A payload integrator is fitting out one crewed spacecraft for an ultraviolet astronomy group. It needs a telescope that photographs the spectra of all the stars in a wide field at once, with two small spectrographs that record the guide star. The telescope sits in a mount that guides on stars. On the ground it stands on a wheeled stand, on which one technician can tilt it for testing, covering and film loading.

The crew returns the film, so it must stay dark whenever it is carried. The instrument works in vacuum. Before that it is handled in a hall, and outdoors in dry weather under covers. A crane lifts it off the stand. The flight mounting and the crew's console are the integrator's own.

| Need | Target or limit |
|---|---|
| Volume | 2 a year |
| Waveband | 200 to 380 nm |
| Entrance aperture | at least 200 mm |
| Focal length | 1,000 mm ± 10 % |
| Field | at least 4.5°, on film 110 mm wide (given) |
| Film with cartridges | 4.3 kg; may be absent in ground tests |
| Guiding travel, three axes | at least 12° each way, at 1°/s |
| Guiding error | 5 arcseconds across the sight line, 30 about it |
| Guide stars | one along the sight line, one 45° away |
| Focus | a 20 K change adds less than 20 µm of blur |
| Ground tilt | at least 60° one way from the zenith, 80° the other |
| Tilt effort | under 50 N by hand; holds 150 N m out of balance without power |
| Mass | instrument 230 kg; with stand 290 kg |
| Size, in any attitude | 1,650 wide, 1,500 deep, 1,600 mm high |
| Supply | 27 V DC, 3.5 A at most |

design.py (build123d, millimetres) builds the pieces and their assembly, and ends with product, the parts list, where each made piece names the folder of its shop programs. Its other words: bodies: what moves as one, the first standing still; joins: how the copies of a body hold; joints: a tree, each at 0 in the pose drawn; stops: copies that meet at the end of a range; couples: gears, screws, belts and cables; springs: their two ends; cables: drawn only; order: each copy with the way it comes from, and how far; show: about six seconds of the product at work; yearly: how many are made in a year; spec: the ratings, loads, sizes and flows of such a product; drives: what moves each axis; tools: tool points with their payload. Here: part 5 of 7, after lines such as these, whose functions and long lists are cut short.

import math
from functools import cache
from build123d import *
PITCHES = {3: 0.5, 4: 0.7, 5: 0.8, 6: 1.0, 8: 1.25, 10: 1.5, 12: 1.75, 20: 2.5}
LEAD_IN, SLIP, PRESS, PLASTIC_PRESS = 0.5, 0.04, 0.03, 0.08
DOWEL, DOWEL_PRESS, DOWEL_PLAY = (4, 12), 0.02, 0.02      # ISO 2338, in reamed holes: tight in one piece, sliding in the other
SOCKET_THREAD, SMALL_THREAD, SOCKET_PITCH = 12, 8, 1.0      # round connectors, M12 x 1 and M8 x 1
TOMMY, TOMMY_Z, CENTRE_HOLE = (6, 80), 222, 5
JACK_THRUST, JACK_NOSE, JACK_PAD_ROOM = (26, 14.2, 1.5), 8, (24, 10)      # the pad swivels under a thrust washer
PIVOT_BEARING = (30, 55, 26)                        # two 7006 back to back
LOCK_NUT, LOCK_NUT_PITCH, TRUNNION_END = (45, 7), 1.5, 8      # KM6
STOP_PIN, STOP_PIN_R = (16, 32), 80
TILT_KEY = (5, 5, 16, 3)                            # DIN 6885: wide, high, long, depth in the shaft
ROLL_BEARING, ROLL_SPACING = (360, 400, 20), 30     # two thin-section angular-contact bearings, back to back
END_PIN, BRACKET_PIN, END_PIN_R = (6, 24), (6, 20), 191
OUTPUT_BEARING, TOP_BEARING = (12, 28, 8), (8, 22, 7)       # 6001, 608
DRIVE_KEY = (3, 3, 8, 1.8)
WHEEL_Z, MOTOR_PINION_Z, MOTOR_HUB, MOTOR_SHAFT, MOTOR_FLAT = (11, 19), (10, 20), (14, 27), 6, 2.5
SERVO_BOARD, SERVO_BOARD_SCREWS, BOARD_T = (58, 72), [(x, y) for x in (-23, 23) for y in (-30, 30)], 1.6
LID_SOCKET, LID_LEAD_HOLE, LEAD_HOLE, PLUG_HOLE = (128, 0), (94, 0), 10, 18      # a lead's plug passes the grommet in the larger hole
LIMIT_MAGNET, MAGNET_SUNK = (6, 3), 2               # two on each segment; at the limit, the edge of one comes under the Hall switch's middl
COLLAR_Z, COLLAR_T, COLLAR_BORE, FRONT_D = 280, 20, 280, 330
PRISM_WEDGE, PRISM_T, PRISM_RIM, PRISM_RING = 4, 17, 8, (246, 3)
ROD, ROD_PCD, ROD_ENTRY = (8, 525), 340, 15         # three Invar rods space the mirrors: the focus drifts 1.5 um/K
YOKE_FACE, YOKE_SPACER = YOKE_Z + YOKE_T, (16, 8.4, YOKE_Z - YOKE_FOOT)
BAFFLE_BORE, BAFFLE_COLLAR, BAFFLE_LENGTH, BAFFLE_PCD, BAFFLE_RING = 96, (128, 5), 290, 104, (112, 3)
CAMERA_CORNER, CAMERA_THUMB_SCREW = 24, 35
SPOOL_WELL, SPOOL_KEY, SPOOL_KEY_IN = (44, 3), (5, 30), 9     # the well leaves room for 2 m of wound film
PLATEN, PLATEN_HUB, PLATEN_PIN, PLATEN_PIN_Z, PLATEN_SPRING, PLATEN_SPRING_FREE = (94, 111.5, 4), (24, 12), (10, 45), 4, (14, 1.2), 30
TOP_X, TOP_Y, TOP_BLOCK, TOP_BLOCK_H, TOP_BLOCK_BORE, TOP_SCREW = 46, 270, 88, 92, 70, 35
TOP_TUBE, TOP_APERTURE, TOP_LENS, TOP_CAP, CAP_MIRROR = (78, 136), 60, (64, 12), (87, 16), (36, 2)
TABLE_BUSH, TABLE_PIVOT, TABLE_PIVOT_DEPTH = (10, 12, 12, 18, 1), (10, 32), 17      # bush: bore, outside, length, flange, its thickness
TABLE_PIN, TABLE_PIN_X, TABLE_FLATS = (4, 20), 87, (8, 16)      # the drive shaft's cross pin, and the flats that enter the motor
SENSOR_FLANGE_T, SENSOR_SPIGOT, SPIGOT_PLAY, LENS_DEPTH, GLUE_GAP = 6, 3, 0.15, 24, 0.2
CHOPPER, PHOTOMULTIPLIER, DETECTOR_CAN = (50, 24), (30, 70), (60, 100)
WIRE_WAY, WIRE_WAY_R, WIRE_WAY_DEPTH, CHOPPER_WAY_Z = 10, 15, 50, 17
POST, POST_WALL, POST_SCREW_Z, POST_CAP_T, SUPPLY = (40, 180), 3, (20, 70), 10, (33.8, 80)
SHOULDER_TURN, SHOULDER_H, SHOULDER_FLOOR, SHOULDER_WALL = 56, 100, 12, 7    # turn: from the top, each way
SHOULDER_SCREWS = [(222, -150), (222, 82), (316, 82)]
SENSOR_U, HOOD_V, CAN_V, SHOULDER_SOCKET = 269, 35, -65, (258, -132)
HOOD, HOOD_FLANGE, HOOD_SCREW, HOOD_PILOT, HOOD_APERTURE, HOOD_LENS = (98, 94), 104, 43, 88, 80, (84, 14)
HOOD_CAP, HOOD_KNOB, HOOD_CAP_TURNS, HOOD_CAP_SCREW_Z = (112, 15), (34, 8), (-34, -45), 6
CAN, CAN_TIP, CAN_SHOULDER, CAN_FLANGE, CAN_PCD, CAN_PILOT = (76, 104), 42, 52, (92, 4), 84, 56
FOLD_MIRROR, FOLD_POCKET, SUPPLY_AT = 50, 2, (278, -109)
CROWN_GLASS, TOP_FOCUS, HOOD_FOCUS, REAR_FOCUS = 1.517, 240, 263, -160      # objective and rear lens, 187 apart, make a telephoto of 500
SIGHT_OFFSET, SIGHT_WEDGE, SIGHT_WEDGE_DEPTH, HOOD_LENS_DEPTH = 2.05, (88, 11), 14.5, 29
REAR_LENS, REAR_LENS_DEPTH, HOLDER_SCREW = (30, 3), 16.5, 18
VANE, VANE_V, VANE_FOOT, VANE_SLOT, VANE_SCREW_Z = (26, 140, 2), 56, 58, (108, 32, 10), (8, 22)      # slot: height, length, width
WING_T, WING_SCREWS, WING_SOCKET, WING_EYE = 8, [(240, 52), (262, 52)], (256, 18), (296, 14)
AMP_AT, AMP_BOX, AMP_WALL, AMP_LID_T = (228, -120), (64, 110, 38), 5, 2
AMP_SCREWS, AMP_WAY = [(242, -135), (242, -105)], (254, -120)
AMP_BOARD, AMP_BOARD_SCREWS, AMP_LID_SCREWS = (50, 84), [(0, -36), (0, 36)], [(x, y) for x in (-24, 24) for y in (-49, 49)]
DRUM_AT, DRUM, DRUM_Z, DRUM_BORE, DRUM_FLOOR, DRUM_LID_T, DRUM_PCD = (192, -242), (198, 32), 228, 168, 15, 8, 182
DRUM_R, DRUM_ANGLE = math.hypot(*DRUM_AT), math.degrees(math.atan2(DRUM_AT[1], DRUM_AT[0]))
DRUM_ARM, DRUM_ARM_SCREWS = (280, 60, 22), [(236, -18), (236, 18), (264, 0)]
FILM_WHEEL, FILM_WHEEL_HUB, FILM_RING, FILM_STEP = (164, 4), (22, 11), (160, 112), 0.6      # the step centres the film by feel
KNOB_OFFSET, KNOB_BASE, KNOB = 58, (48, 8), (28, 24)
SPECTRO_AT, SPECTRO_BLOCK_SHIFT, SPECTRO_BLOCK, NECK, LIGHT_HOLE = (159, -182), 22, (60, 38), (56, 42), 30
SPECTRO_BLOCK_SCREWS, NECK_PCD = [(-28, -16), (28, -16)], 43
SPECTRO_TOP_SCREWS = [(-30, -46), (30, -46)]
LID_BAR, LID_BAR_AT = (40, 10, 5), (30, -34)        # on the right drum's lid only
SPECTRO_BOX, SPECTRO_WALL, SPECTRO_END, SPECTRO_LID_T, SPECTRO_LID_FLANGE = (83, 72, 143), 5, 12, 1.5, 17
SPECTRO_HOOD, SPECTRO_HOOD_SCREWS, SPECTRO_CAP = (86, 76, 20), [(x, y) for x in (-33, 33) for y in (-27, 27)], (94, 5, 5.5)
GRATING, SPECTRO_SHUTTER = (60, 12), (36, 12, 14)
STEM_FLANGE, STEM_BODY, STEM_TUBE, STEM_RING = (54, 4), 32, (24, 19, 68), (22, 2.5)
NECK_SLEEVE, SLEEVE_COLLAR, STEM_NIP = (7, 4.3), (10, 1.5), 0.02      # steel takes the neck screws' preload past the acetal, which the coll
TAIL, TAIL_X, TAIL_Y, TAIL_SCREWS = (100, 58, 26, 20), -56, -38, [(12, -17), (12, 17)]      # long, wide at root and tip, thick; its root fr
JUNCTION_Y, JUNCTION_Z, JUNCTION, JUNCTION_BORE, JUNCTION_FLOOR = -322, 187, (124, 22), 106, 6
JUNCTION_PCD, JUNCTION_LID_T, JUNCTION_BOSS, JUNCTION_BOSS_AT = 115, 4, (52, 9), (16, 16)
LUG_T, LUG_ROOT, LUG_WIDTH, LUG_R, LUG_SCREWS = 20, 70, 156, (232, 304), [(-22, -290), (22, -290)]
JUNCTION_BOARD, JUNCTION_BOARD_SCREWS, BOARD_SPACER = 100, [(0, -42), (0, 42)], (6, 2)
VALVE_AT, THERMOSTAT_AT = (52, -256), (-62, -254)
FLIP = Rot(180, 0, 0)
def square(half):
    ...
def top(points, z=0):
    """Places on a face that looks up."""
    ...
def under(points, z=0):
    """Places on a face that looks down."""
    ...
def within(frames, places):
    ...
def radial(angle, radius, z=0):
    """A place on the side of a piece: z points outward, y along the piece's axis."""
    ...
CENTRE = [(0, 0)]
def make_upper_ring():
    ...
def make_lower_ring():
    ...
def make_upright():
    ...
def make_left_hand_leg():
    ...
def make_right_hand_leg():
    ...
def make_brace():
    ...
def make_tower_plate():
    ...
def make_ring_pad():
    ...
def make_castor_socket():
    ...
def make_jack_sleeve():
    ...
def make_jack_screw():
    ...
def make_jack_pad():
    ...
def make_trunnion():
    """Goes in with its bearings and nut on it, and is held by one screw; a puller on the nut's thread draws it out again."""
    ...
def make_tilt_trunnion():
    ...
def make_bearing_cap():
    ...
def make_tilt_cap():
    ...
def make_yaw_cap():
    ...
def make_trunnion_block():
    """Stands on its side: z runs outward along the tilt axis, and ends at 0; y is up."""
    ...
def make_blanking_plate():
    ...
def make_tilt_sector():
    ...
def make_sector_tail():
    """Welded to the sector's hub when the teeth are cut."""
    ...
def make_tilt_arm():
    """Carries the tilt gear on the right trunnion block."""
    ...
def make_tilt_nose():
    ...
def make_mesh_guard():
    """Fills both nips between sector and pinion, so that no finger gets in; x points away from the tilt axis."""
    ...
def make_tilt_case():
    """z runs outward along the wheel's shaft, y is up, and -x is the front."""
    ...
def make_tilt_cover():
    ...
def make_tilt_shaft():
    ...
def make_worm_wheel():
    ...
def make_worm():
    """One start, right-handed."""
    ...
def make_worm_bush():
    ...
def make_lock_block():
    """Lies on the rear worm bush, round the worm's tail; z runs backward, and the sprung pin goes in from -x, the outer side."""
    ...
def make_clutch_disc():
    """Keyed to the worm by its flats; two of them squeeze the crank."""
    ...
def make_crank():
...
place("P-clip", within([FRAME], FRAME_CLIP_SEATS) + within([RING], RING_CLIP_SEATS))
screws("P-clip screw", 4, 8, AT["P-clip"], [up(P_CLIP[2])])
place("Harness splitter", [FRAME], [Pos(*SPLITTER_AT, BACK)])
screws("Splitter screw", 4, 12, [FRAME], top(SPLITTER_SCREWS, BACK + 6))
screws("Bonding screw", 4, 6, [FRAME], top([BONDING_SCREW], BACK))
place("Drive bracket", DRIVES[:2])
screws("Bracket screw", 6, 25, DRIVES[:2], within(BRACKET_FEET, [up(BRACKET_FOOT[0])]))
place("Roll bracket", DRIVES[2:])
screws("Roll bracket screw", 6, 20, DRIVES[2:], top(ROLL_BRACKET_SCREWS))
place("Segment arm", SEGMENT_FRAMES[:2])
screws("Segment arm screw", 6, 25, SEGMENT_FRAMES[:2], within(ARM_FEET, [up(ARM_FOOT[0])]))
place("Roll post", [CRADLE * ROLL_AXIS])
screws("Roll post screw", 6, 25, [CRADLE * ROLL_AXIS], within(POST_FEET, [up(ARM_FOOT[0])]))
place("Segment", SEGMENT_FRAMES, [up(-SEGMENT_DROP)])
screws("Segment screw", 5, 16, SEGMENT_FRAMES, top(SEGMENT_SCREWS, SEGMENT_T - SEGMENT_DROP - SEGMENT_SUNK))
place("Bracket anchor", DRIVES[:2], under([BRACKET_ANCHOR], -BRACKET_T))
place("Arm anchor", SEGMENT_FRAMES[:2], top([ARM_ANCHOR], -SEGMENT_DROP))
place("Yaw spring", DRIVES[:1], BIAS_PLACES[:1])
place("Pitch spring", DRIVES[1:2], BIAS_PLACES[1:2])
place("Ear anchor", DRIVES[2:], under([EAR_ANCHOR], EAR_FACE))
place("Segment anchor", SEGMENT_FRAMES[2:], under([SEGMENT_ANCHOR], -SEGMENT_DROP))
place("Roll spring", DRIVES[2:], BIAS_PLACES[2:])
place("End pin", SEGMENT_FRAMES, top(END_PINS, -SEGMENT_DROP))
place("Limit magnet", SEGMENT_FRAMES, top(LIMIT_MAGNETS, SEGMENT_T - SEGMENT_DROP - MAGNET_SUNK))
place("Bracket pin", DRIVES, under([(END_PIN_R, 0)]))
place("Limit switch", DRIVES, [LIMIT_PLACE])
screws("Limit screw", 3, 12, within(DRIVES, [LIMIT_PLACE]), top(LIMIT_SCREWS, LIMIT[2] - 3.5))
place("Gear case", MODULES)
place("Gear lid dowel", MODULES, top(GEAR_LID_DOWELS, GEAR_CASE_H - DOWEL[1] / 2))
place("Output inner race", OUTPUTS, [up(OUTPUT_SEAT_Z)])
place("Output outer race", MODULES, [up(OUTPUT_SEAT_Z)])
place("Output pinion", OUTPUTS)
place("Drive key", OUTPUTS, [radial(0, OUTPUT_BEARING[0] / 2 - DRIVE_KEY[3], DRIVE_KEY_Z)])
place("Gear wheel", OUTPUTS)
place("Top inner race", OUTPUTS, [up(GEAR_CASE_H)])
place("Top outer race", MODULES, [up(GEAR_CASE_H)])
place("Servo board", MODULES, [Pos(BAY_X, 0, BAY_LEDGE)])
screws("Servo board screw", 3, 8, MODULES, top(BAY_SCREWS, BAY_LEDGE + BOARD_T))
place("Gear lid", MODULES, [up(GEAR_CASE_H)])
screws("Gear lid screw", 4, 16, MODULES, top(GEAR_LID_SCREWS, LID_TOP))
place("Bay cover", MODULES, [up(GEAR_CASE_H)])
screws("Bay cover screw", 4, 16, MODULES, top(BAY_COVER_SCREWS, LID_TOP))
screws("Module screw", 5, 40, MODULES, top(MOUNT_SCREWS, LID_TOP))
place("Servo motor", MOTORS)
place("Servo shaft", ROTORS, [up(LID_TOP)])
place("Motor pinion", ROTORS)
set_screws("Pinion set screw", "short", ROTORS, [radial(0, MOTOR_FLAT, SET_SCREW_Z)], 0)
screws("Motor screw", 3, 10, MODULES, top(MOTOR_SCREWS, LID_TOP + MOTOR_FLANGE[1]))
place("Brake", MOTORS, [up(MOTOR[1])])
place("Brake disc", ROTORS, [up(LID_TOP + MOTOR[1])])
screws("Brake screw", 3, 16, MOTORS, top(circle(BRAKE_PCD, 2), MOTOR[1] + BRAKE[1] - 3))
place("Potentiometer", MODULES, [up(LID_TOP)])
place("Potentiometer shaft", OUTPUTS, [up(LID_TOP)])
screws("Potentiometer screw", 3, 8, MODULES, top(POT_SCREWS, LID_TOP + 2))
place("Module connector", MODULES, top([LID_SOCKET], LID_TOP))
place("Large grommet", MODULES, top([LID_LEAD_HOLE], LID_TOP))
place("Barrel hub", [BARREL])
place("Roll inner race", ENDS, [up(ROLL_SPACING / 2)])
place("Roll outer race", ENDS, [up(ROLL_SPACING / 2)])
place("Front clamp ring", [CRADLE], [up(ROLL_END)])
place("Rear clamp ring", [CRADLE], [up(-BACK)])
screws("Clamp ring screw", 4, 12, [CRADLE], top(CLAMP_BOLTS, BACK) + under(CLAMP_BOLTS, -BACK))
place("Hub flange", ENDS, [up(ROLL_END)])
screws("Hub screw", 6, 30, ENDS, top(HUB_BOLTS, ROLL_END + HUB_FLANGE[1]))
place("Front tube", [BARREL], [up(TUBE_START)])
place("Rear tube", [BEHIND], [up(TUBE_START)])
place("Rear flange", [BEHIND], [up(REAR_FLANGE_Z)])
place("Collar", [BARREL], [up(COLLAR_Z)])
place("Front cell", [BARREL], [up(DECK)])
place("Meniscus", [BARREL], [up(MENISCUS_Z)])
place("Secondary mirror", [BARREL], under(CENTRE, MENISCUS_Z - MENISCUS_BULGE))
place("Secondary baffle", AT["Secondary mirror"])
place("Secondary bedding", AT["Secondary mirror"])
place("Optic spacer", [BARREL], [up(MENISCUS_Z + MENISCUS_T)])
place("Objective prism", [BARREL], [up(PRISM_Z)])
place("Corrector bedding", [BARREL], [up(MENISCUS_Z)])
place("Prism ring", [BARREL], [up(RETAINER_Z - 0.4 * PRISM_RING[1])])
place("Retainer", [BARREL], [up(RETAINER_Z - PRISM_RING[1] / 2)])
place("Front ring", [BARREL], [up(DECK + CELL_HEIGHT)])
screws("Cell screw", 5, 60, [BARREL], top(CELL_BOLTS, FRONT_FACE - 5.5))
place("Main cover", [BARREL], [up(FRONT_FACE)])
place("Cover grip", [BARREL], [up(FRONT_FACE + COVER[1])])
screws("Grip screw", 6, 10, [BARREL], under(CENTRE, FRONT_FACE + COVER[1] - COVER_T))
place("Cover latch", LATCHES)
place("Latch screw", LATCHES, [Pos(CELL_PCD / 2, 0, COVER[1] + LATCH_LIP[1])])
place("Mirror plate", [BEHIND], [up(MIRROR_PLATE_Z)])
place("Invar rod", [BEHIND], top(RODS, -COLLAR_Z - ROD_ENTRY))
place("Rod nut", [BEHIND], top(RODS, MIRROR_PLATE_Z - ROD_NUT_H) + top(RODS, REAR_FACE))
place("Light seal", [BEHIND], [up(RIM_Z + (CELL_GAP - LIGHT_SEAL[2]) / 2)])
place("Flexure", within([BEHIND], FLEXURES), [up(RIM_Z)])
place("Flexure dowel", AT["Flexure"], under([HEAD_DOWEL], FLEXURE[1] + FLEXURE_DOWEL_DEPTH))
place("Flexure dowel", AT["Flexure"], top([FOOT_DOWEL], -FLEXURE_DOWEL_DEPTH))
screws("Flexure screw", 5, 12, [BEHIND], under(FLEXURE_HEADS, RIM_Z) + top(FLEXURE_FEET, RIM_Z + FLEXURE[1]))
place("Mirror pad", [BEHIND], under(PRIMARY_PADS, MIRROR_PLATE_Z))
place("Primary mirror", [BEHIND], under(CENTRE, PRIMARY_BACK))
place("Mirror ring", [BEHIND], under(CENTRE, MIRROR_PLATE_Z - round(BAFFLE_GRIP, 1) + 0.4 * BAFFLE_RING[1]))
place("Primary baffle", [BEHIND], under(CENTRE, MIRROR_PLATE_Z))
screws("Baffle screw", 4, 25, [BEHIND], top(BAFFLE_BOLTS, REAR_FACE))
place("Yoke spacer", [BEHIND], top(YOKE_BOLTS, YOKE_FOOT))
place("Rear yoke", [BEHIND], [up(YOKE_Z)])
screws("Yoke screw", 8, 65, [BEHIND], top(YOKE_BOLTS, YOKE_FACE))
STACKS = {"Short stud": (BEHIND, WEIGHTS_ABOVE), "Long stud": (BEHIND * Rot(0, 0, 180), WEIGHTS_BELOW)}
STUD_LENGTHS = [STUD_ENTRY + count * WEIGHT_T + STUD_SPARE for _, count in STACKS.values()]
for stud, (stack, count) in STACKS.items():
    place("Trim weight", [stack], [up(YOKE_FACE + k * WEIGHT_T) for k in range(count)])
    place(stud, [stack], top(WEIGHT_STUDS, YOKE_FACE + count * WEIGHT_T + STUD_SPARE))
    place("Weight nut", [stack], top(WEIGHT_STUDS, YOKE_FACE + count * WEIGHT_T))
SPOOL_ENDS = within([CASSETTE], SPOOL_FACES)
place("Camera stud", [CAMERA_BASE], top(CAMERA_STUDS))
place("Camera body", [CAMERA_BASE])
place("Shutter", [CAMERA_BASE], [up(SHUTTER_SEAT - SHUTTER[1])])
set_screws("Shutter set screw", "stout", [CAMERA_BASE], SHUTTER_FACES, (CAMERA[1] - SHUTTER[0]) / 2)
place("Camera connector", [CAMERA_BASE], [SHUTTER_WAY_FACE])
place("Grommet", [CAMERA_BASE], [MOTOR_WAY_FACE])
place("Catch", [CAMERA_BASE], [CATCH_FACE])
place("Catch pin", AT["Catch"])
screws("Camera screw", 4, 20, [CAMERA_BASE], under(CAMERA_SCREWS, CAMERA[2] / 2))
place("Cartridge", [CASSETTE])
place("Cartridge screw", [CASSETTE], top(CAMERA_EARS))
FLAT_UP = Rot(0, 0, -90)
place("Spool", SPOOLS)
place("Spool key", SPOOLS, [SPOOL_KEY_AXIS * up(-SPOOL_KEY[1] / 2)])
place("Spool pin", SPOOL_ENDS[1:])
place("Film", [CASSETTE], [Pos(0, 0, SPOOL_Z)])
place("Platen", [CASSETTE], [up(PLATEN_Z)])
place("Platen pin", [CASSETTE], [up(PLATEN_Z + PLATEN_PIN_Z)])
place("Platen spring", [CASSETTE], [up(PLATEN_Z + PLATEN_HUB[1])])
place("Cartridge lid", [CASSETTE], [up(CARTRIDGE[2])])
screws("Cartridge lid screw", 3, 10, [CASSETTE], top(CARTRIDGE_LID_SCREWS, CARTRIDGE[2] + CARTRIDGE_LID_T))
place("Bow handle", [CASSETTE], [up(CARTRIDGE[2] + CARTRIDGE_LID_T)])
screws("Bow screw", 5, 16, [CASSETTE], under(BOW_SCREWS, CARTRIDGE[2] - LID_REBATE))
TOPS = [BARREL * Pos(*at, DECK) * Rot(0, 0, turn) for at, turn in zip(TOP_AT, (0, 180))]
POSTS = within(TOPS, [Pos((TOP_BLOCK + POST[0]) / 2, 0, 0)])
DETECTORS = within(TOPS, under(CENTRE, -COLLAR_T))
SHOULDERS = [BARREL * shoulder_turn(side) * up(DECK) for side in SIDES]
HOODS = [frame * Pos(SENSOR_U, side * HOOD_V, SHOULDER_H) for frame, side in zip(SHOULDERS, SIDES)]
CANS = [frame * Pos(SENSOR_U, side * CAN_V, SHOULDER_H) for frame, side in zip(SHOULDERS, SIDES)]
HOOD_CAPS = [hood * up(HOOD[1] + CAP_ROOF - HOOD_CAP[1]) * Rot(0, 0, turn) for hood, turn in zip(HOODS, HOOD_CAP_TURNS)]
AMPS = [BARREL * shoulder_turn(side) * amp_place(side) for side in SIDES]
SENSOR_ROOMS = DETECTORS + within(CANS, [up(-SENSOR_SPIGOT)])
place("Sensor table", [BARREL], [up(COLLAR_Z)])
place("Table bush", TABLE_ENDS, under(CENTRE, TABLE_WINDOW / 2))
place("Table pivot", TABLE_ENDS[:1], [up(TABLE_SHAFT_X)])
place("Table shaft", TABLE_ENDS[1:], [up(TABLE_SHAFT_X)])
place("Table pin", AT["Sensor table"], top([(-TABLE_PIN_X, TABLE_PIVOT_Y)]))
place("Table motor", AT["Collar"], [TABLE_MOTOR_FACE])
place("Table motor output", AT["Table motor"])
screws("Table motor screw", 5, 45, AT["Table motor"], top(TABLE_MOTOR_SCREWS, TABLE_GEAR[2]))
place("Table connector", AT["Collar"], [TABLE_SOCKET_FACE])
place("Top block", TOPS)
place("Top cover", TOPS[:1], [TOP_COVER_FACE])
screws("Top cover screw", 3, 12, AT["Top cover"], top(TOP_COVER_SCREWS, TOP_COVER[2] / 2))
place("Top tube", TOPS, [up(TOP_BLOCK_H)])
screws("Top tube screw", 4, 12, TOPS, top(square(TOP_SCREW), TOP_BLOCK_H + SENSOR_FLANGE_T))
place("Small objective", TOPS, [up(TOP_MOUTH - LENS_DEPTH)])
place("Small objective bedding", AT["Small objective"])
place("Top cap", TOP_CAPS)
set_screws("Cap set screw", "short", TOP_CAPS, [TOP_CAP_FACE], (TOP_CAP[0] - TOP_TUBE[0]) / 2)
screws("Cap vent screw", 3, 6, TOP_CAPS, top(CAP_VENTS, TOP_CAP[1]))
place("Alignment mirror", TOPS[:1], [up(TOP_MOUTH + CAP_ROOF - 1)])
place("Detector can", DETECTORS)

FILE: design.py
screws("Detector screw", 5, 35, DETECTORS, top(square(TOP_SCREW), SENSOR_FLANGE_T))
place("Grommet", DETECTORS, [up(DETECTOR_CAN[1]), radial(0, DETECTOR_CAN[0] / 2, CHOPPER_WAY_Z)])
place("Chopper", SENSOR_ROOMS)
for frames, d in ((SENSOR_ROOMS[:2], DETECTOR_CAN[0]), (SENSOR_ROOMS[2:], CAN[0])):
    set_screws("Boresight screw", "short", frames, boresight_faces(d), (d - CHOPPER[0]) / 2)
place("Photomultiplier", SENSOR_ROOMS, [up(CHOPPER[1])])
place("Side post", POSTS)
screws("Post screw", 4, 10, TOPS, within(POST_FACES, [up(POST_WALL)]))
place("Post connector", POSTS, [POST_SOCKET])
place("High-voltage supply", POSTS, [up(POST[1] - SUPPLY[1] - 10)])
place("Post cap", POSTS, [up(POST[1])])
place("Right shoulder", SHOULDERS[:1])
place("Left shoulder", SHOULDERS[1:])
place("Sight vane", SHOULDERS[1:], [VANE_FACE])
screws("Vane screw", 3, 8, AT["Sight vane"], top(VANE_SCREWS, VANE[2]))
place("Hood", HOODS)
screws("Hood screw", 4, 12, HOODS, top(square(HOOD_SCREW), SENSOR_FLANGE_T))
place("Large objective", HOODS, [up(HOOD[1] - HOOD_LENS_DEPTH)])
place("Large objective bedding", AT["Large objective"])
place("Sight wedge", [hood * shoulder_turn(side).inverse() for hood, side in zip(HOODS, SIDES)], [up(HOOD[1] - SIGHT_WEDGE_DEPTH)])
place("Wedge bedding", AT["Sight wedge"])
place("Hood cap", HOOD_CAPS)
screws("Hood cap screw", 4, 8, HOOD_CAPS, within(HOOD_CAP_FACES, [up(8 - (HOOD_CAP[0] - HOOD[0]) / 2)]))
place("Tapered can", CANS)
screws("Can screw", 3, 10, CANS, top(CAN_BOLTS, CAN_FLANGE[1]))

for frame, side in zip(SHOULDERS, SIDES):
    screws("Shoulder screw", 6, 30, [frame], under(sided(SHOULDER_SCREWS, side), -COLLAR_T))
    place("Fold mirror", [frame], [Pos(SENSOR_U, side * v, -FOLD_POCKET) * Rot(0, 0, 90 * side * way) for v, way in ((HOOD_V, -1), (CAN_V, 1))])
    place("Lens holder", [frame], [Pos(FOLD_AT[0], side * FOLD_AT[1], 0) * radial(90 * side, 0, FOLD_HEIGHT - FOLD_POCKET)])
    place("Rear lens", AT["Lens holder"][-1:], [up(HOLDER_LENGTH / 2 - REAR_LENS_DEPTH)])
    place("Rear lens bedding", AT["Rear lens"][-1:])
    screws("Holder screw", 4, 25, [frame], under(sided(HOLDER_SCREWS, side), -COLLAR_T))
    place("High-voltage supply", [frame], top(sided([SUPPLY_AT], side)))
    place("Shoulder connector", [frame], top(sided([SHOULDER_SOCKET], side), SHOULDER_H))
    place("Wing", [frame * wing_face(side)], [up(0 if side > 0 else -WING_T)])
    screws("Wing screw", 4, 16, [frame], on_wing(WING_SCREWS, side, WING_T))
    place("Wing connector", [frame], on_wing([WING_SOCKET], side, WING_T))
    place("Large grommet", [frame], on_wing([WING_EYE], side, WING_T))
    screws("Amplifier screw", 4, 25, [frame], top(sided(AMP_SCREWS, side)))
place("Amplifier box", AMPS)
place("Amplifier board", AMPS, [up(AMP_WALL + 1 + BOARD_SPACER[1])])
place("Board spacer", AMPS, top(AMP_BOARD_SCREWS, AMP_WALL + 1))
screws("Board screw", 3, 8, AMPS, top(AMP_BOARD_SCREWS, AMP_WALL + 1 + BOARD_SPACER[1] + BOARD_T))
place("Amplifier lid", AMPS, [up(AMP_BOX[2])])
screws("Amplifier lid screw", 3, 8, AMPS, top(AMP_LID_SCREWS, AMP_BOX[2] + AMP_LID_T))

# Spectrographs: right, left
DRUM_ARMS = within([BARREL], turns(DRUM_TURNS))
DRUMS = within(DRUM_ARMS, [Pos(DRUM_R, 0, DRUM_Z)])
SPECTROS = [BARREL * Pos(side * SPECTRO_AT[0], SPECTRO_AT[1], 0) for side in SIDES]
KNOBS = [BARREL * Pos(side * (DRUM_AT[0] + KNOB_OFFSET), DRUM_AT[1], LID_Z) for side in SIDES]
FILM_MOTORS = SPOOL_ENDS[:1] + within(DRUMS, [Rot(0, 0, 90) * FLIP])
TAILS = [drum * tail for drum, tail in zip(DRUMS, TAIL_SEATS)]
place("Drum arm", DRUM_ARMS, [up(DRUM_Z - DRUM_ARM[2])])
place("Drum", DRUMS)
screws("Drum arm screw", 5, 30, DRUM_ARMS, under(DRUM_ARM_SCREWS, DRUM_Z - DRUM_ARM[2]))
place("Socket tail", TAILS)
screws("Tail screw", 4, 20, TAILS, top(TAIL_SCREWS, TAIL[3] - 5))
place("Drum connector", TAILS, [TAIL_TIP])
place("Grommet", TAILS, [TAIL_ROOT])
place("Film motor", FILM_MOTORS)
place("Film motor shaft", [FILM_MOTORS[0] * FLAT_UP] + FILM_MOTORS[1:])
screws("Film motor screw", 3, 6, FILM_MOTORS, top(FILM_MOTOR_SCREWS, 2))
FILM_WHEELS = within(DRUMS, [up(FILM_WHEEL_Z) * Rot(0, 0, 90)])
place("Film wheel", FILM_WHEELS)
set_screws("Wheel set screw", "long", FILM_WHEELS, [FILM_WHEEL_FACE], FILM_WHEEL_HUB[0] / 2 - MOTOR_FLAT)
place("Film ring", DRUMS, [up(FILM_WHEEL_Z + FILM_WHEEL[1])])
place("Drum lid", [BARREL], [Pos(*DRUM_AT, LID_Z), Pos(-DRUM_AT[0], DRUM_AT[1], LID_Z + DRUM_LID_T) * REAR])
screws("Drum screw", 4, 16, DRUMS, top(DRUM_BOLTS, DRUM_SEAT + DRUM_LID_T))
screws("Long drum screw", 4, 35, DRUMS, under(DRUM_UNDER_BOLTS))
place("Drum dowel", DRUMS, top([DRUM_DOWEL], DRUM_SEAT - DOWEL[1] / 2))
place("Drum knob", KNOBS, [up(DRUM_LID_T)])
screws("Knob screw", 5, 16, KNOBS, [FLIP])
place("Spectrograph block", SPECTROS, [up(LID_Z + DRUM_LID_T)])
screws("Spectrograph block screw", 4, 16, SPECTROS, under(SPECTRO_BLOCK_SCREWS, LID_Z))
screws("Long block screw", 4, 45, AT["Spectrograph block"], top(SPECTRO_TOP_SCREWS, SPECTRO_BLOCK[1]))
place("Lid bar", AT["Drum lid"][:1], top([LID_BAR_AT], DRUM_LID_T))
place("Spectrograph shutter", AT["Spectrograph block"])
place("Shutter connector", AT["Spectrograph block"], [SHUTTER_SOCKET])
place("Spectrograph box", SPECTROS, [up(BOX_Z)])
place("Mirror stem", SPECTROS, [up(BOX_Z + SPECTRO_END)])
place("Neck sleeve", AT["Mirror stem"], top(NECK_BOLTS))
screws("Neck screw", 4, 25, AT["Neck sleeve"], [up(SLEEVE_LENGTH + SLEEVE_COLLAR[1])])
place("Spectrograph mirror", AT["Mirror stem"], [up(stem_height())])
place("Stem ring", AT["Mirror stem"], [up(stem_ring_height())])
place("Spectrograph secondary", SPECTROS, under(CENTRE, BOX_END + GRATING_SEAT))
place("Spectrograph lid", SPECTROS, [Pos(0, -SPECTRO_BOX[1] / 2 - SPECTRO_LID_T, BOX_Z + SPECTRO_BOX[2] / 2) * Rot(-90, 0, 0)])
screws("Spectrograph lid screw", 3, 6, within(SPECTROS, [up(BOX_Z)]), within(SPECTRO_LID_FACES, [up(SPECTRO_LID_T)]))
place("Spectrograph hood", SPECTROS, [up(BOX_END)])
screws("Spectrograph hood screw", 4, 20, SPECTROS, top(SPECTRO_HOOD_SCREWS, BOX_END + SPECTRO_HOOD[2] - 5))
place("Spectrograph prism", SPECTROS, [up(BOX_END + GRATING_SEAT)])
place("Prism bedding", AT["Spectrograph prism"])
place("Spectrograph cap", SPECTROS, [up(BOX_END + SPECTRO_HOOD[2])])
set_screws("Plug set screw", "long", within(SPECTROS, [up(BOX_END)]), [SPECTRO_CAP_FACE], (SPECTRO_HOOD[1] - SPECTRO_PLUG) / 2)

# Junction drum
JUNCTION_BASE = BARREL * Pos(0, JUNCTION_Y, JUNCTION_Z)
place("Junction lug", [BARREL], [up(JUNCTION_Z - LUG_T)])
place("Junction case", [JUNCTION_BASE])
screws("Lug screw", 5, 25, [BARREL], under(LUG_SCREWS, JUNCTION_Z - LUG_T))
place("Junction board", [JUNCTION_BASE], [up(JUNCTION_FLOOR + BOARD_SPACER[1])])
place("Board spacer", [JUNCTION_BASE], top(JUNCTION_BOARD_SCREWS, JUNCTION_FLOOR))
screws("Board screw", 3, 8, [JUNCTION_BASE], top(JUNCTION_BOARD_SCREWS, JUNCTION_FLOOR + BOARD_SPACER[1] + BOARD_T))
place("Junction connector", [JUNCTION_BASE], JUNCTION_SOCKETS)
place("Small junction connector", [JUNCTION_BASE], JUNCTION_SMALL_SOCKETS)
place("Junction lid", [JUNCTION_BASE], [up(JUNCTION[1])])
screws("Junction screw", 3, 10, [JUNCTION_BASE], top(JUNCTION_BOLTS, JUNCTION[1] + JUNCTION_LID_T))
place("Purge valve", [BARREL], top([VALVE_AT], JUNCTION_Z))
place("Thermostat", [BARREL], top([THERMOSTAT_AT], JUNCTION_Z))

if __name__ == "__main__":
    assembly = Compound(children=[
        *[at * make_lower_ring() for at in AT["Lower ring"]],  # Lower ring
        AT["Upper ring"][0] * make_upper_ring(),  # Upper ring-1
        *[at * make_upright() for at in AT["Upright"]],  # Upright
        *[at * make_left_hand_leg() for at in AT["Left-hand leg"]],  # Left-hand leg
        *[at * make_right_hand_leg() for at in AT["Right-hand leg"]],  # Right-hand leg
        *[at * make_brace() for at in AT["Brace"]],  # Brace
        *[at * make_tower_plate() for at in AT["Tower plate"]],  # Tower plate
        *[at * make_ring_pad() for at in AT["Ring pad"]],  # Ring pad
        AT["Earthing post"][0] * make_earthing_post(),  # Earthing post-1
        *[at * make_castor_socket() for at in AT["Castor socket"]],  # Castor socket
        *[at * make_jack_sleeve() for at in AT["Jack sleeve"]],  # Jack sleeve
        *[at * make_jack_screw() for at in AT["Jack screw"]],  # Jack screw
        *[at * make_jack_pad() for at in AT["Jack pad"]],  # Jack pad
        *[at * make_ring(JACK_THRUST) for at in AT["Thrust washer"]],  # Thrust washer
        *[at * make_ring(WASHERS[6]) for at in AT["Pad washer"]],  # Pad washer
        *[at * make_screw(*SCREWS["Pad screw"]) for at in AT["Pad screw"]],  # Pad screw
        AT["Tommy bar"][0] * make_pin(TOMMY),  # Tommy bar-1
        *[at * make_castor_stem() for at in AT["Castor stem"]],  # Castor stem
        *[at * make_castor_fork() for at in AT["Pale castor fork"]],  # Pale castor fork
        *[at * make_castor_fork() for at in AT["Red castor fork"]],  # Red castor fork
        *[at * make_castor_wheel() for at in AT["Pale castor wheel"]],  # Pale castor wheel
        *[at * make_castor_wheel() for at in AT["Dark castor wheel"]],  # Dark castor wheel
        *[at * make_trunnion_block() for at in AT["Trunnion block"]],  # Trunnion block
        *[at * make_screw(*SCREWS["Block screw"]) for at in AT["Block screw"]],  # Block screw
        *[at * make_ring(WASHERS[8]) for at in AT["Block washer"]],  # Block washer
        *[at * make_tilt_ball() for at in AT["Tilt inner race"]],  # Tilt inner race
        *[at * make_tilt_race() for at in AT["Tilt outer race"]],  # Tilt outer race
        *[at * make_tilt_cap() for at in AT["Tilt cap"]],  # Tilt cap
        *[at * make_tilt_trunnion() for at in AT["Tilt trunnion"]],  # Tilt trunnion
        AT["Tilt sector"][0] * make_tilt_sector(),  # Tilt sector-1
        AT["Sector tail"][0] * make_sector_tail(),  # Sector tail-1
        *[at * make_pin(STOP_PIN) for at in AT["Stop pin"]],  # Stop pin
        *[at * make_screw(*SCREWS["Sector screw"]) for at in AT["Sector screw"]],  # Sector screw
        *[at * make_screw(*SCREWS["Tilt trunnion screw"]) for at in AT["Tilt trunnion screw"]],  # Tilt trunnion screw
        AT["Supply inlet"][0] * make_inlet(),  # Supply inlet-1
        *[at * make_screw(*SCREWS["Inlet screw"]) for at in AT["Inlet screw"]],  # Inlet screw
        AT["Blanking plate"][0] * make_blanking_plate(),  # Blanking plate-1
        *[at * make_screw(*SCREWS["Blanking plate screw"]) for at in AT["Blanking plate screw"]],  # Blanking plate screw
        AT["Tilt arm"][0] * make_tilt_arm(),  # Tilt arm-1
        *[at * make_screw(*SCREWS["Tilt arm screw"]) for at in AT["Tilt arm screw"]],  # Tilt arm screw
        AT["Tilt nose"][0] * make_tilt_nose(),  # Tilt nose-1
        AT["Mesh guard"][0] * make_mesh_guard(),  # Mesh guard-1
        *[at * make_screw(*SCREWS["Guard screw"]) for at in AT["Guard screw"]],  # Guard screw
        AT["Tilt case"][0] * make_tilt_case(),  # Tilt case-1
        *[at * make_screw(*SCREWS["Tilt case screw"]) for at in AT["Tilt case screw"]],  # Tilt case screw
        *[at * make_screw(*SCREWS["Blanking screw"]) for at in AT["Blanking screw"]],  # Blanking screw
        *[at * make_bush() for at in AT["Tilt bush"]],  # Tilt bush
        AT["Tilt shaft"][0] * make_tilt_shaft(),  # Tilt shaft-1
        AT["Tilt key"][0] * make_key(TILT_KEY),  # Tilt key-1
        AT["Worm wheel"][0] * make_worm_wheel(),  # Worm wheel-1
        AT["Wheel washer"][0] * make_ring(WASHERS[6]),  # Wheel washer-1
        AT["Wheel screw"][0] * make_screw(*SCREWS["Wheel screw"]),  # Wheel screw-1
        AT["Tilt cover"][0] * make_tilt_cover(),  # Tilt cover-1
        *[at * make_screw(*SCREWS["Tilt cover screw"]) for at in AT["Tilt cover screw"]],  # Tilt cover screw
        AT["Worm"][0] * make_worm(),  # Worm-1
        *[at * make_worm_bush() for at in AT["Worm bush"]],  # Worm bush
        *[at * make_screw(*SCREWS["Worm bush screw"]) for at in AT["Worm bush screw"]],  # Worm bush screw
        AT["Lock block"][0] * make_lock_block(),  # Lock block-1
        *[at * make_screw(*SCREWS["Lock screw"]) for at in AT["Lock screw"]],  # Lock screw
        AT["Worm catch"][0] * make_catch(),  # Worm catch-1
        AT["Worm catch pin"][0] * make_catch_pin(),  # Worm catch pin-1
        AT["Crank"][0] * make_crank(),  # Crank-1
        *[at * make_clutch_disc() for at in AT["Clutch disc"]],  # Clutch disc
        AT["Disc spring"][0] * make_disc_spring(),  # Disc spring-1
        AT["Crank washer"][0] * make_ring(WASHERS[5]),  # Crank washer-1
        AT["Crank screw"][0] * make_screw(*SCREWS["Crank screw"]),  # Crank screw-1
        AT["Crank handle"][0] * make_crank_handle(),  # Crank handle-1
        AT["Handle screw"][0] * make_shoulder_screw(),  # Handle screw-1
        AT["Outer frame"][0] * make_outer_frame(),  # Outer frame-1
        AT["Inner ring"][0] * make_inner_ring(),  # Inner ring-1
        AT["Roll cradle"][0] * make_roll_cradle(),  # Roll cradle-1
        *[at * make_trunnion() for at in AT["Trunnion"]],  # Trunnion
        *[at * make_screw(*SCREWS["Trunnion screw"]) for at in AT["Trunnion screw"]],  # Trunnion screw
        *[at * make_inner_race(PIVOT_BEARING) for at in AT["Pivot inner race"]],  # Pivot inner race
        *[at * make_outer_race(PIVOT_BEARING) for at in AT["Pivot outer race"]],  # Pivot outer race
        *[at * make_lock_nut() for at in AT["Lock nut"]],  # Lock nut
        *[at * make_bearing_cap() for at in AT["Bearing cap"]],  # Bearing cap
        *[at * make_screw(*SCREWS["Cap screw"]) for at in AT["Cap screw"]],  # Cap screw
        *[at * make_yaw_cap() for at in AT["Yaw cap"]],  # Yaw cap
        *[at * make_screw(*SCREWS["Yaw cap screw"]) for at in AT["Yaw cap screw"]],  # Yaw cap screw
        *[at * make_lifting_eye() for at in AT["Lifting eye"]],  # Lifting eye
        *[at * make_cable_clip() for at in AT["Cable clip"]],  # Cable clip
        *[at * make_screw(*SCREWS["Clip screw"]) for at in AT["Clip screw"]],  # Clip screw
        *[at * make_p_clip() for at in AT["P-clip"]],  # P-clip
        *[at * make_screw(*SCREWS["P-clip screw"]) for at in AT["P-clip screw"]],  # P-clip screw
        AT["Harness splitter"][0] * make_splitter(),  # Harness splitter-1
        *[at * make_screw(*SCREWS["Splitter screw"]) for at in AT["Splitter screw"]],  # Splitter screw
        AT["Bonding screw"][0] * make_screw(*SCREWS["Bonding screw"]),  # Bonding screw-1
        *[at * make_drive_bracket() for at in AT["Drive bracket"]],  # Drive bracket
        *[at * make_screw(*SCREWS["Bracket screw"]) for at in AT["Bracket screw"]],  # Bracket screw
        AT["Roll bracket"][0] * make_roll_bracket(),  # Roll bracket-1
        *[at * make_screw(*SCREWS["Roll bracket screw"]) for at in AT["Roll bracket screw"]],  # Roll bracket screw
        *[at * make_segment_arm() for at in AT["Segment arm"]],  # Segment arm
        *[at * make_screw(*SCREWS["Segment arm screw"]) for at in AT["Segment arm screw"]],  # Segment arm screw
        AT["Roll post"][0] * make_roll_post(),  # Roll post-1

        *[at * make_screw(*SCREWS["Roll post screw"]) for at in AT["Roll post screw"]],  # Roll post screw
        *[at * make_segment() for at in AT["Segment"]],  # Segment
        *[at * make_screw(*SCREWS["Segment screw"]) for at in AT["Segment screw"]],  # Segment screw
        *[at * make_spring_anchor() for at in AT["Bracket anchor"]],  # Bracket anchor
        *[at * make_spring_anchor() for at in AT["Arm anchor"]],  # Arm anchor
        AT["Yaw spring"][0] * make_yaw_spring(),  # Yaw spring-1
        AT["Pitch spring"][0] * make_pitch_spring(),  # Pitch spring-1
        AT["Ear anchor"][0] * make_spring_anchor(EAR_ANCHOR_REACH),  # Ear anchor-1
        AT["Segment anchor"][0] * make_spring_anchor(),  # Segment anchor-1
        AT["Roll spring"][0] * make_roll_spring(),  # Roll spring-1
        *[at * make_pin(END_PIN) for at in AT["End pin"]],  # End pin
        *[at * make_cylinder(LIMIT_MAGNET) for at in AT["Limit magnet"]],  # Limit magnet
        *[at * make_pin(BRACKET_PIN) for at in AT["Bracket pin"]],  # Bracket pin
        *[at * make_limit_switch() for at in AT["Limit switch"]],  # Limit switch
        *[at * make_screw(*SCREWS["Limit screw"]) for at in AT["Limit screw"]],  # Limit screw
        *[at * make_gear_case() for at in AT["Gear case"]],  # Gear case
        *[at * make_inner_race(OUTPUT_BEARING) for at in AT["Output inner race"]],  # Output inner race
        *[at * make_outer_race(OUTPUT_BEARING) for at in AT["Output outer race"]],  # Output outer race
        *[at * make_output_pinion() for at in AT["Output pinion"]],  # Output pinion
        *[at * make_key(DRIVE_KEY) for at in AT["Drive key"]],  # Drive key
        *[at * make_gear_wheel() for at in AT["Gear wheel"]],  # Gear wheel
        *[at * make_inner_race(TOP_BEARING) for at in AT["Top inner race"]],  # Top inner race
        *[at * make_outer_race(TOP_BEARING) for at in AT["Top outer race"]],  # Top outer race
        *[at * make_servo_board() for at in AT["Servo board"]],  # Servo board
        *[at * make_screw(*SCREWS["Servo board screw"]) for at in AT["Servo board screw"]],  # Servo board screw
        *[at * make_gear_lid() for at in AT["Gear lid"]],  # Gear lid
        *[at * make_pin(DOWEL) for at in AT["Gear lid dowel"]],  # Gear lid dowel
        *[at * make_screw(*SCREWS["Gear lid screw"]) for at in AT["Gear lid screw"]],  # Gear lid screw
        *[at * make_bay_cover() for at in AT["Bay cover"]],  # Bay cover
        *[at * make_screw(*SCREWS["Bay cover screw"]) for at in AT["Bay cover screw"]],  # Bay cover screw
        *[at * make_screw(*SCREWS["Module screw"]) for at in AT["Module screw"]],  # Module screw
        *[at * make_servo_motor() for at in AT["Servo motor"]],  # Servo motor
        *[at * make_servo_shaft() for at in AT["Servo shaft"]],  # Servo shaft
        *[at * make_motor_pinion() for at in AT["Motor pinion"]],  # Motor pinion
        *[at * make_set_screw(*GRUBS["Pinion set screw"]) for at in AT["Pinion set screw"]],  # Pinion set screw
        *[at * make_screw(*SCREWS["Motor screw"]) for at in AT["Motor screw"]],  # Motor screw
        *[at * make_brake() for at in AT["Brake"]],  # Brake
        *[at * make_brake_disc() for at in AT["Brake disc"]],  # Brake disc
        *[at * make_screw(*SCREWS["Brake screw"]) for at in AT["Brake screw"]],  # Brake screw
        *[at * make_potentiometer() for at in AT["Potentiometer"]],  # Potentiometer
        *[at * make_potentiometer_shaft() for at in AT["Potentiometer shaft"]],  # Potentiometer shaft
        *[at * make_screw(*SCREWS["Potentiometer screw"]) for at in AT["Potentiometer screw"]],  # Potentiometer screw
        *[at * make_connector() for at in AT["Module connector"]],  # Module connector
        *[at * make_grommet(LEAD_HOLE) for at in AT["Grommet"]],  # Grommet
        *[at * make_grommet(PLUG_HOLE) for at in AT["Large grommet"]],  # Large grommet
        AT["Barrel hub"][0] * make_barrel_hub(),  # Barrel hub-1
        *[at * make_inner_race(ROLL_BEARING) for at in AT["Roll inner race"]],  # Roll inner race
        *[at * make_outer_race(ROLL_BEARING) for at in AT["Roll outer race"]],  # Roll outer race
        AT["Front clamp ring"][0] * make_front_clamp_ring(),  # Front clamp ring-1
        AT["Rear clamp ring"][0] * make_rear_clamp_ring(),  # Rear clamp ring-1
        *[at * make_screw(*SCREWS["Clamp ring screw"]) for at in AT["Clamp ring screw"]],  # Clamp ring screw
        *[at * make_hub_flange() for at in AT["Hub flange"]],  # Hub flange
        *[at * make_screw(*SCREWS["Hub screw"]) for at in AT["Hub screw"]],  # Hub screw
        AT["Front tube"][0] * make_front_tube(),  # Front tube-1
        AT["Rear tube"][0] * make_rear_tube(),  # Rear tube-1
        AT["Rear flange"][0] * make_rear_flange(),  # Rear flange-1
        AT["Collar"][0] * make_collar(),  # Collar-1
        AT["Front cell"][0] * make_front_cell(),  # Front cell-1
        AT["Meniscus"][0] * make_meniscus(),  # Meniscus-1
        AT["Secondary mirror"][0] * make_secondary(),  # Secondary mirror-1
        AT["Secondary baffle"][0] * make_secondary_baffle(),  # Secondary baffle-1
        AT["Secondary bedding"][0] * make_secondary_bedding(),  # Secondary bedding-1
        AT["Optic spacer"][0] * make_optic_spacer(),  # Optic spacer-1
        AT["Objective prism"][0] * make_prism(),  # Objective prism-1
        AT["Corrector bedding"][0] * make_corrector_bedding(),  # Corrector bedding-1
        AT["Prism ring"][0] * make_o_ring(PRISM_RING),  # Prism ring-1
        AT["Retainer"][0] * make_retainer(),  # Retainer-1
        AT["Front ring"][0] * make_front_ring(),  # Front ring-1
        *[at * make_screw(*SCREWS["Cell screw"]) for at in AT["Cell screw"]],  # Cell screw
        AT["Main cover"][0] * make_main_cover(),  # Main cover-1
        AT["Cover grip"][0] * make_cover_grip(),  # Cover grip-1
        AT["Grip screw"][0] * make_screw(*SCREWS["Grip screw"]),  # Grip screw-1
        *[at * make_cover_latch() for at in AT["Cover latch"]],  # Cover latch
        *[at * make_thumb_screw(30) for at in AT["Latch screw"]],  # Latch screw
        AT["Mirror plate"][0] * make_mirror_plate(),  # Mirror plate-1
        *[at * make_cylinder(ROD) for at in AT["Invar rod"]],  # Invar rod
        *[at * make_rod_nut() for at in AT["Rod nut"]],  # Rod nut
        AT["Light seal"][0] * make_ring(LIGHT_SEAL),  # Light seal-1
        *[at * make_flexure() for at in AT["Flexure"]],  # Flexure
        *[at * make_pin(DOWEL) for at in AT["Flexure dowel"]],  # Flexure dowel
        *[at * make_screw(*SCREWS["Flexure screw"]) for at in AT["Flexure screw"]],  # Flexure screw
        *[at * make_mirror_pad() for at in AT["Mirror pad"]],  # Mirror pad
        AT["Primary mirror"][0] * make_primary(),  # Primary mirror-1
        AT["Mirror ring"][0] * make_o_ring(BAFFLE_RING),  # Mirror ring-1
        AT["Primary baffle"][0] * make_primary_baffle(),  # Primary baffle-1
        *[at * make_screw(*SCREWS["Baffle screw"]) for at in AT["Baffle screw"]],  # Baffle screw
        *[at * make_ring(YOKE_SPACER) for at in AT["Yoke spacer"]],  # Yoke spacer
        AT["Rear yoke"][0] * make_rear_yoke(),  # Rear yoke-1
        *[at * make_screw(*SCREWS["Yoke screw"]) for at in AT["Yoke screw"]],  # Yoke screw
        *[at * make_trim_weight() for at in AT["Trim weight"]],  # Trim weight
        *[at * make_stud(STUD_LENGTHS[0]) for at in AT["Short stud"]],  # Short stud
        *[at * make_nut() for at in AT["Weight nut"]],  # Weight nut
        *[at * make_stud(STUD_LENGTHS[1]) for at in AT["Long stud"]],  # Long stud
        AT["Camera body"][0] * make_camera_body(),  # Camera body-1
        *[at * make_camera_stud() for at in AT["Camera stud"]],  # Camera stud
        AT["Catch"][0] * make_catch(),  # Catch-1
        AT["Catch pin"][0] * make_catch_pin(),  # Catch pin-1
        AT["Camera connector"][0] * make_small_connector(),  # Camera connector-1
        AT["Shutter"][0] * make_shutter(),  # Shutter-1
        *[at * make_set_screw(*GRUBS["Shutter set screw"]) for at in AT["Shutter set screw"]],  # Shutter set screw
        *[at * make_screw(*SCREWS["Camera screw"]) for at in AT["Camera screw"]],  # Camera screw
        AT["Cartridge"][0] * make_cartridge(),  # Cartridge-1
        *[at * make_thumb_screw(CAMERA_THUMB_SCREW) for at in AT["Cartridge screw"]],  # Cartridge screw
        *[at * make_spool() for at in AT["Spool"]],  # Spool
        *[at * make_pin(SPOOL_KEY) for at in AT["Spool key"]],  # Spool key
        *[at * make_spool_pin() for at in AT["Spool pin"]],  # Spool pin
        AT["Film"][0] * make_film(),  # Film-1
        AT["Platen"][0] * make_platen(),  # Platen-1
        AT["Platen pin"][0] * make_pin(PLATEN_PIN),  # Platen pin-1
        AT["Platen spring"][0] * make_platen_spring(),  # Platen spring-1
        AT["Cartridge lid"][0] * make_cartridge_lid(),  # Cartridge lid-1
        *[at * make_screw(*SCREWS["Cartridge lid screw"]) for at in AT["Cartridge lid screw"]],  # Cartridge lid screw
        AT["Bow handle"][0] * make_bow_handle(),  # Bow handle-1
        *[at * make_screw(*SCREWS["Bow screw"]) for at in AT["Bow screw"]],  # Bow screw
        AT["Sensor table"][0] * make_sensor_table(),  # Sensor table-1
        *[at * make_bush(TABLE_BUSH, SLIP) for at in AT["Table bush"]],  # Table bush
        AT["Table pivot"][0] * make_pin(TABLE_PIVOT),  # Table pivot-1
        AT["Table shaft"][0] * make_table_shaft(),  # Table shaft-1
        AT["Table pin"][0] * make_pin(TABLE_PIN),  # Table pin-1
        AT["Table motor"][0] * make_table_motor(),  # Table motor-1
        AT["Table motor output"][0] * make_table_motor_output(),  # Table motor output-1
        *[at * make_screw(*SCREWS["Table motor screw"]) for at in AT["Table motor screw"]],  # Table motor screw
        AT["Table connector"][0] * make_small_connector(),  # Table connector-1
        *[at * make_top_block() for at in AT["Top block"]],  # Top block
        AT["Top cover"][0] * make_top_cover(),  # Top cover-1
        *[at * make_screw(*SCREWS["Top cover screw"]) for at in AT["Top cover screw"]],  # Top cover screw
        *[at * make_top_tube() for at in AT["Top tube"]],  # Top tube
        *[at * make_screw(*SCREWS["Top tube screw"]) for at in AT["Top tube screw"]],  # Top tube screw
        *[at * make_lens(TOP_LENS, TOP_FOCUS) for at in AT["Small objective"]],  # Small objective
        *[at * make_lens_bedding(TOP_LENS) for at in AT["Small objective bedding"]],  # Small objective bedding
        *[at * make_top_cap() for at in AT["Top cap"]],  # Top cap
        *[at * make_set_screw(*GRUBS["Cap set screw"]) for at in AT["Cap set screw"]],  # Cap set screw
        *[at * make_screw(*SCREWS["Cap vent screw"]) for at in AT["Cap vent screw"]],  # Cap vent screw
        AT["Alignment mirror"][0] * make_cylinder(CAP_MIRROR),  # Alignment mirror-1
        *[at * make_detector_can() for at in AT["Detector can"]],  # Detector can
        *[at * make_screw(*SCREWS["Detector screw"]) for at in AT["Detector screw"]],  # Detector screw
        *[at * make_chopper() for at in AT["Chopper"]],  # Chopper
        *[at * make_set_screw(*GRUBS["Boresight screw"]) for at in AT["Boresight screw"]],  # Boresight screw
        *[at * make_cylinder(PHOTOMULTIPLIER) for at in AT["Photomultiplier"]],  # Photomultiplier
        *[at * make_side_post() for at in AT["Side post"]],  # Side post
        *[at * make_screw(*SCREWS["Post screw"]) for at in AT["Post screw"]],  # Post screw
        *[at * make_small_connector() for at in AT["Post connector"]],  # Post connector
        *[at * make_supply() for at in AT["High-voltage supply"]],  # High-voltage supply
        *[at * make_post_cap() for at in AT["Post cap"]],  # Post cap
        AT["Right shoulder"][0] * make_right_shoulder(),  # Right shoulder-1
        AT["Left shoulder"][0] * make_left_shoulder(),  # Left shoulder-1
        AT["Sight vane"][0] * make_sight_vane(),  # Sight vane-1
        *[at * make_screw(*SCREWS["Vane screw"]) for at in AT["Vane screw"]],  # Vane screw
        *[at * make_hood() for at in AT["Hood"]],  # Hood
        *[at * make_screw(*SCREWS["Hood screw"]) for at in AT["Hood screw"]],  # Hood screw

        *[at * make_lens(HOOD_LENS, HOOD_FOCUS) for at in AT["Large objective"]],  # Large objective
        *[at * make_lens_bedding(HOOD_LENS) for at in AT["Large objective bedding"]],  # Large objective bedding
        *[at * make_sight_wedge() for at in AT["Sight wedge"]],  # Sight wedge
        *[at * make_wedge_bedding() for at in AT["Wedge bedding"]],  # Wedge bedding
        *[at * make_hood_cap() for at in AT["Hood cap"]],  # Hood cap
        *[at * make_screw(*SCREWS["Hood cap screw"]) for at in AT["Hood cap screw"]],  # Hood cap screw
        *[at * make_tapered_can() for at in AT["Tapered can"]],  # Tapered can
        *[at * make_screw(*SCREWS["Can screw"]) for at in AT["Can screw"]],  # Can screw
        *[at * make_screw(*SCREWS["Shoulder screw"]) for at in AT["Shoulder screw"]],  # Shoulder screw
        *[at * make_fold_mirror() for at in AT["Fold mirror"]],  # Fold mirror
        *[at * make_lens_holder() for at in AT["Lens holder"]],  # Lens holder
        *[at * make_lens(REAR_LENS, REAR_FOCUS) for at in AT["Rear lens"]],  # Rear lens
        *[at * make_lens_bedding(REAR_LENS) for at in AT["Rear lens bedding"]],  # Rear lens bedding
        *[at * make_screw(*SCREWS["Holder screw"]) for at in AT["Holder screw"]],  # Holder screw
        *[at * make_connector() for at in AT["Shoulder connector"]],  # Shoulder connector
        *[at * make_wing() for at in AT["Wing"]],  # Wing
        *[at * make_screw(*SCREWS["Wing screw"]) for at in AT["Wing screw"]],  # Wing screw
        *[at * make_connector() for at in AT["Wing connector"]],  # Wing connector
        *[at * make_screw(*SCREWS["Amplifier screw"]) for at in AT["Amplifier screw"]],  # Amplifier screw
        *[at * make_amplifier_box() for at in AT["Amplifier box"]],  # Amplifier box
        *[at * make_amplifier_board() for at in AT["Amplifier board"]],  # Amplifier board
        *[at * make_board_spacer() for at in AT["Board spacer"]],  # Board spacer
        *[at * make_screw(*SCREWS["Board screw"]) for at in AT["Board screw"]],  # Board screw
        *[at * make_amplifier_lid() for at in AT["Amplifier lid"]],  # Amplifier lid
        *[at * make_screw(*SCREWS["Amplifier lid screw"]) for at in AT["Amplifier lid screw"]],  # Amplifier lid screw
        *[at * make_drum_arm() for at in AT["Drum arm"]],  # Drum arm
        *[at * make_drum() for at in AT["Drum"]],  # Drum
        *[at * make_screw(*SCREWS["Drum arm screw"]) for at in AT["Drum arm screw"]],  # Drum arm screw
        *[at * make_socket_tail() for at in AT["Socket tail"]],  # Socket tail
        *[at * make_screw(*SCREWS["Tail screw"]) for at in AT["Tail screw"]],  # Tail screw
        *[at * make_connector() for at in AT["Drum connector"]],  # Drum connector
        *[at * make_film_motor() for at in AT["Film motor"]],  # Film motor
        *[at * make_film_motor_shaft() for at in AT["Film motor shaft"]],  # Film motor shaft
        *[at * make_screw(*SCREWS["Film motor screw"]) for at in AT["Film motor screw"]],  # Film motor screw
        *[at * make_film_wheel() for at in AT["Film wheel"]],  # Film wheel
        *[at * make_set_screw(*GRUBS["Wheel set screw"]) for at in AT["Wheel set screw"]],  # Wheel set screw
        *[at * make_film_ring() for at in AT["Film ring"]],  # Film ring
        *[at * make_drum_lid() for at in AT["Drum lid"]],  # Drum lid
        *[at * make_screw(*SCREWS["Drum screw"]) for at in AT["Drum screw"]],  # Drum screw
        *[at * make_screw(*SCREWS["Long drum screw"]) for at in AT["Long drum screw"]],  # Long drum screw
        *[at * make_pin(DOWEL) for at in AT["Drum dowel"]],  # Drum dowel
        *[at * make_drum_knob() for at in AT["Drum knob"]],  # Drum knob
        *[at * make_screw(*SCREWS["Knob screw"]) for at in AT["Knob screw"]],  # Knob screw
        *[at * make_spectrograph_block() for at in AT["Spectrograph block"]],  # Spectrograph block
        *[at * make_screw(*SCREWS["Spectrograph block screw"]) for at in AT["Spectrograph block screw"]],  # Spectrograph block screw
        *[at * make_screw(*SCREWS["Long block screw"]) for at in AT["Long block screw"]],  # Long block screw
        AT["Lid bar"][0] * make_lid_bar(),  # Lid bar-1
        *[at * make_ring(SPECTRO_SHUTTER) for at in AT["Spectrograph shutter"]],  # Spectrograph shutter
        *[at * make_small_connector() for at in AT["Shutter connector"]],  # Shutter connector
        *[at * make_spectrograph_box() for at in AT["Spectrograph box"]],  # Spectrograph box
        *[at * make_screw(*SCREWS["Neck screw"]) for at in AT["Neck screw"]],  # Neck screw
        *[at * make_neck_sleeve() for at in AT["Neck sleeve"]],  # Neck sleeve
        *[at * make_mirror_stem() for at in AT["Mirror stem"]],  # Mirror stem
        *[at * make_spectrograph_mirror() for at in AT["Spectrograph mirror"]],  # Spectrograph mirror
        *[at * make_o_ring(STEM_RING) for at in AT["Stem ring"]],  # Stem ring
        *[at * make_spectrograph_secondary() for at in AT["Spectrograph secondary"]],  # Spectrograph secondary
        *[at * make_spectrograph_lid() for at in AT["Spectrograph lid"]],  # Spectrograph lid
        *[at * make_screw(*SCREWS["Spectrograph lid screw"]) for at in AT["Spectrograph lid screw"]],  # Spectrograph lid screw
        *[at * make_spectrograph_hood() for at in AT["Spectrograph hood"]],  # Spectrograph hood
        *[at * make_screw(*SCREWS["Spectrograph hood screw"]) for at in AT["Spectrograph hood screw"]],  # Spectrograph hood screw
        *[at * make_grating() for at in AT["Spectrograph prism"]],  # Spectrograph prism
        *[at * make_lens_bedding(GRATING) for at in AT["Prism bedding"]],  # Prism bedding
        *[at * make_spectrograph_cap() for at in AT["Spectrograph cap"]],  # Spectrograph cap
        *[at * make_set_screw(*GRUBS["Plug set screw"]) for at in AT["Plug set screw"]],  # Plug set screw
        AT["Junction lug"][0] * make_junction_lug(),  # Junction lug-1
        AT["Junction case"][0] * make_junction_case(),  # Junction case-1
        *[at * make_screw(*SCREWS["Lug screw"]) for at in AT["Lug screw"]],  # Lug screw
        AT["Junction board"][0] * make_junction_board(),  # Junction board-1
        *[at * make_connector() for at in AT["Junction connector"]],  # Junction connector
        *[at * make_small_connector() for at in AT["Small junction connector"]],  # Small junction connector
        AT["Junction lid"][0] * make_junction_lid(),  # Junction lid-1
        *[at * make_screw(*SCREWS["Junction screw"]) for at in AT["Junction screw"]],  # Junction screw
        AT["Purge valve"][0] * make_purge_valve(),  # Purge valve-1
        AT["Thermostat"][0] * make_thermostat(),  # Thermostat-1
    ])


# ---------------------------------------------------------------- the product
ALUMINIUM, SHEET, BRONZE, ACETAL = "aluminium 6061-T6", "aluminium 5052-H32", "phosphor bronze", "acetal (POM)"
STEEL, STAINLESS, GEAR_STEEL = "mild steel S235", "stainless steel 303", "alloy steel 42CrMo4"
RED, CREAM, TAN, GREY, DARK = "#d62a1e paint", "#ead9b0 paint", "#b98d55 paint", "#6d6a78 paint", "#46363c paint"
MADE = [  # material, finish, pieces
    (STEEL, RED, "Lower ring, Upper ring, Upright, Left-hand leg, Right-hand leg, Brace, Tower plate, Ring pad, Castor socket, Jack sleeve, Trunnion block, Blanking plate"),
    (STEEL, CREAM, "Tilt arm, Crank, Rear yoke, Trim weight"),
    (STEEL, DARK, "Tilt nose, Jack pad"),
    (STEEL, "blackened steel", "Sector tail"),
    (GEAR_STEEL, "blackened steel", "Jack screw, Tilt sector, Tilt shaft, Worm, Segment, Output pinion, Motor pinion"),
    (STAINLESS, "stainless steel", "Trunnion, Tilt trunnion, Camera stud, Spool pin, Table shaft"),
    ("stainless spring steel 301", "stainless steel", "Flexure"),
    (BRONZE, "bronze", "Worm wheel, Worm bush, Gear wheel, Clutch disc"),
    (ALUMINIUM, CREAM, "Tilt case, Tilt cover, Lock block, Mesh guard, Crank handle, Outer frame, Bearing cap, Tilt cap, Yaw cap, Drive bracket, Roll bracket, Segment arm, Roll post, Gear case, Gear lid, "
                       "Drum arm, Camera body, Top block, Top cover, Top tube, Detector can, Side post, Right shoulder, Left shoulder, Hood, Tapered can, Wing, Amplifier box, "
                       "Amplifier lid, Drum, Drum lid, Lid bar, Drum knob, Spectrograph block, Spectrograph box, Bay cover, Socket tail, Sight vane"),
    (SHEET, CREAM, "Spectrograph lid"),
    (ALUMINIUM, TAN, "Inner ring, Roll cradle, Barrel hub, Hub flange, Rear flange, Junction lug, Front clamp ring, Rear clamp ring"),
    (SHEET, TAN, "Front tube, Rear tube"),
    (ALUMINIUM, GREY, "Collar, Sensor table, Front cell, Front ring"),
    (SHEET, RED, "Main cover"),
    (ALUMINIUM, RED, "Cover grip, Cover latch, Hood cap, Top cap"),
    (ALUMINIUM, DARK, "Post cap, Spectrograph hood, Spectrograph cap"),
    (ALUMINIUM, "#7d5a56 paint", "Junction case, Junction lid"),
    (ALUMINIUM, "black anodised aluminium", "Retainer, Lens holder, Mirror plate, Primary baffle, Secondary baffle, Cartridge, Cartridge lid, Platen, Film wheel"),
    (ACETAL, "white plastic", "Mirror pad, Spool"),
    (ACETAL, "black plastic", "Optic spacer, Mirror stem"),
    ("spring steel", "steel", "Platen spring, Yaw spring, Pitch spring, Roll spring"),
    ("FR4", "green plastic", "Servo board, Amplifier board, Junction board"),
]
PIECES = {name: {"folder": name.lower().replace(" ", "_").replace("-", "_"), "material": material, "finish": finish} for material, finish, names in MADE for name in names.split(", ")}
PIECES.update({name: {"bought": f"ISO4762 M{size}x{length}"} for name, (size, length) in SCREWS.items()})
PIECES.update({name: {"bought": f"ISO4026 M{size}x{length}"} for name, (size, length) in GRUBS.items()})


def thread(d, z0, z1, male=True, pitch=None, at=(0, 0)):
    return {"male": male, "d": d, "pitch": pitch or PITCHES[d], "from": [*at, z0], "to": [*at, z1]}


def buy(names, what, finish="steel", grams=None, **more):
    for k, name in enumerate(names.split(", ")):
        PIECES[name] = {"bought": what, "finish": finish, **({"grams": grams[k]} if grams else {}), **more}


def socket_thread(length, d=SOCKET_THREAD):
    return [thread(d, 0, -length, pitch=SOCKET_PITCH)]


for name, pin in (("Tommy bar", TOMMY), ("Stop pin", STOP_PIN), ("End pin", END_PIN), ("Bracket pin", BRACKET_PIN), ("Spool key", SPOOL_KEY), ("Platen pin", PLATEN_PIN),
                  ("Table pivot", TABLE_PIVOT), ("Table pin", TABLE_PIN), ("Gear lid dowel, Flexure dowel, Drum dowel", DOWEL)):
    buy(name, f"ISO2338 {pin[0]}x{pin[1]}")
for name, length in zip(STACKS, STUD_LENGTHS):
    buy(name, f"ROD M10x{length}")
buy("Weight nut", "ISO7040 M10")
buy("Rod nut", "ISO4032 M8")
buy("Invar rod", f"Invar 36 studding M8 x {ROD[1]}", grams=(175,), threads=[thread(ROD[0], 0, ROD[1])])
buy("Output inner race, Output outer race", "BEARING 6001")
buy("Top inner race, Top outer race", "BEARING 608")
buy("Mirror ring", f"ORING {BAFFLE_RING[0]}x{BAFFLE_RING[1]}", "black rubber", material="silicone")
buy("Prism ring", f"ORING {PRISM_RING[0]}x{PRISM_RING[1]}", "black rubber", material="silicone")
buy("Stem ring", f"ORING {STEM_RING[0]}x{STEM_RING[1]}", "black rubber", material="silicone")
buy("Corrector bedding, Secondary bedding, Small objective bedding, Large objective bedding, Wedge bedding, Rear lens bedding, Prism bedding",
    "neutral-curing RTV silicone, poured round the centred glass", "black rubber", material="silicone")
buy("Light seal", "self-adhesive foam strip 6 x 6", "black rubber", material="foam")
buy("Tilt inner race, Tilt outer race", "spherical plain bearing GEH 30, PTFE-lined, 30 x 55 x 32", grams=(190, 110))
buy("Pivot inner race, Pivot outer race", "matched pair of angular-contact ball bearings 7006 DB, sealed, 30 x 55 x 26", grams=(80, 150))
buy("Roll inner race, Roll outer race", "thin-section angular-contact ball bearing K36020AR0, sealed, 360 x 400 x 20", grams=(1100, 1700))
buy("Lock nut", "lock nut KM6, M30 x 1.5", threads=[thread(PIVOT_BEARING[0], 0, LOCK_NUT[1], False, LOCK_NUT_PITCH)])
CASTOR = "swivel castor 85 mm, 150 kg, with stem M12"
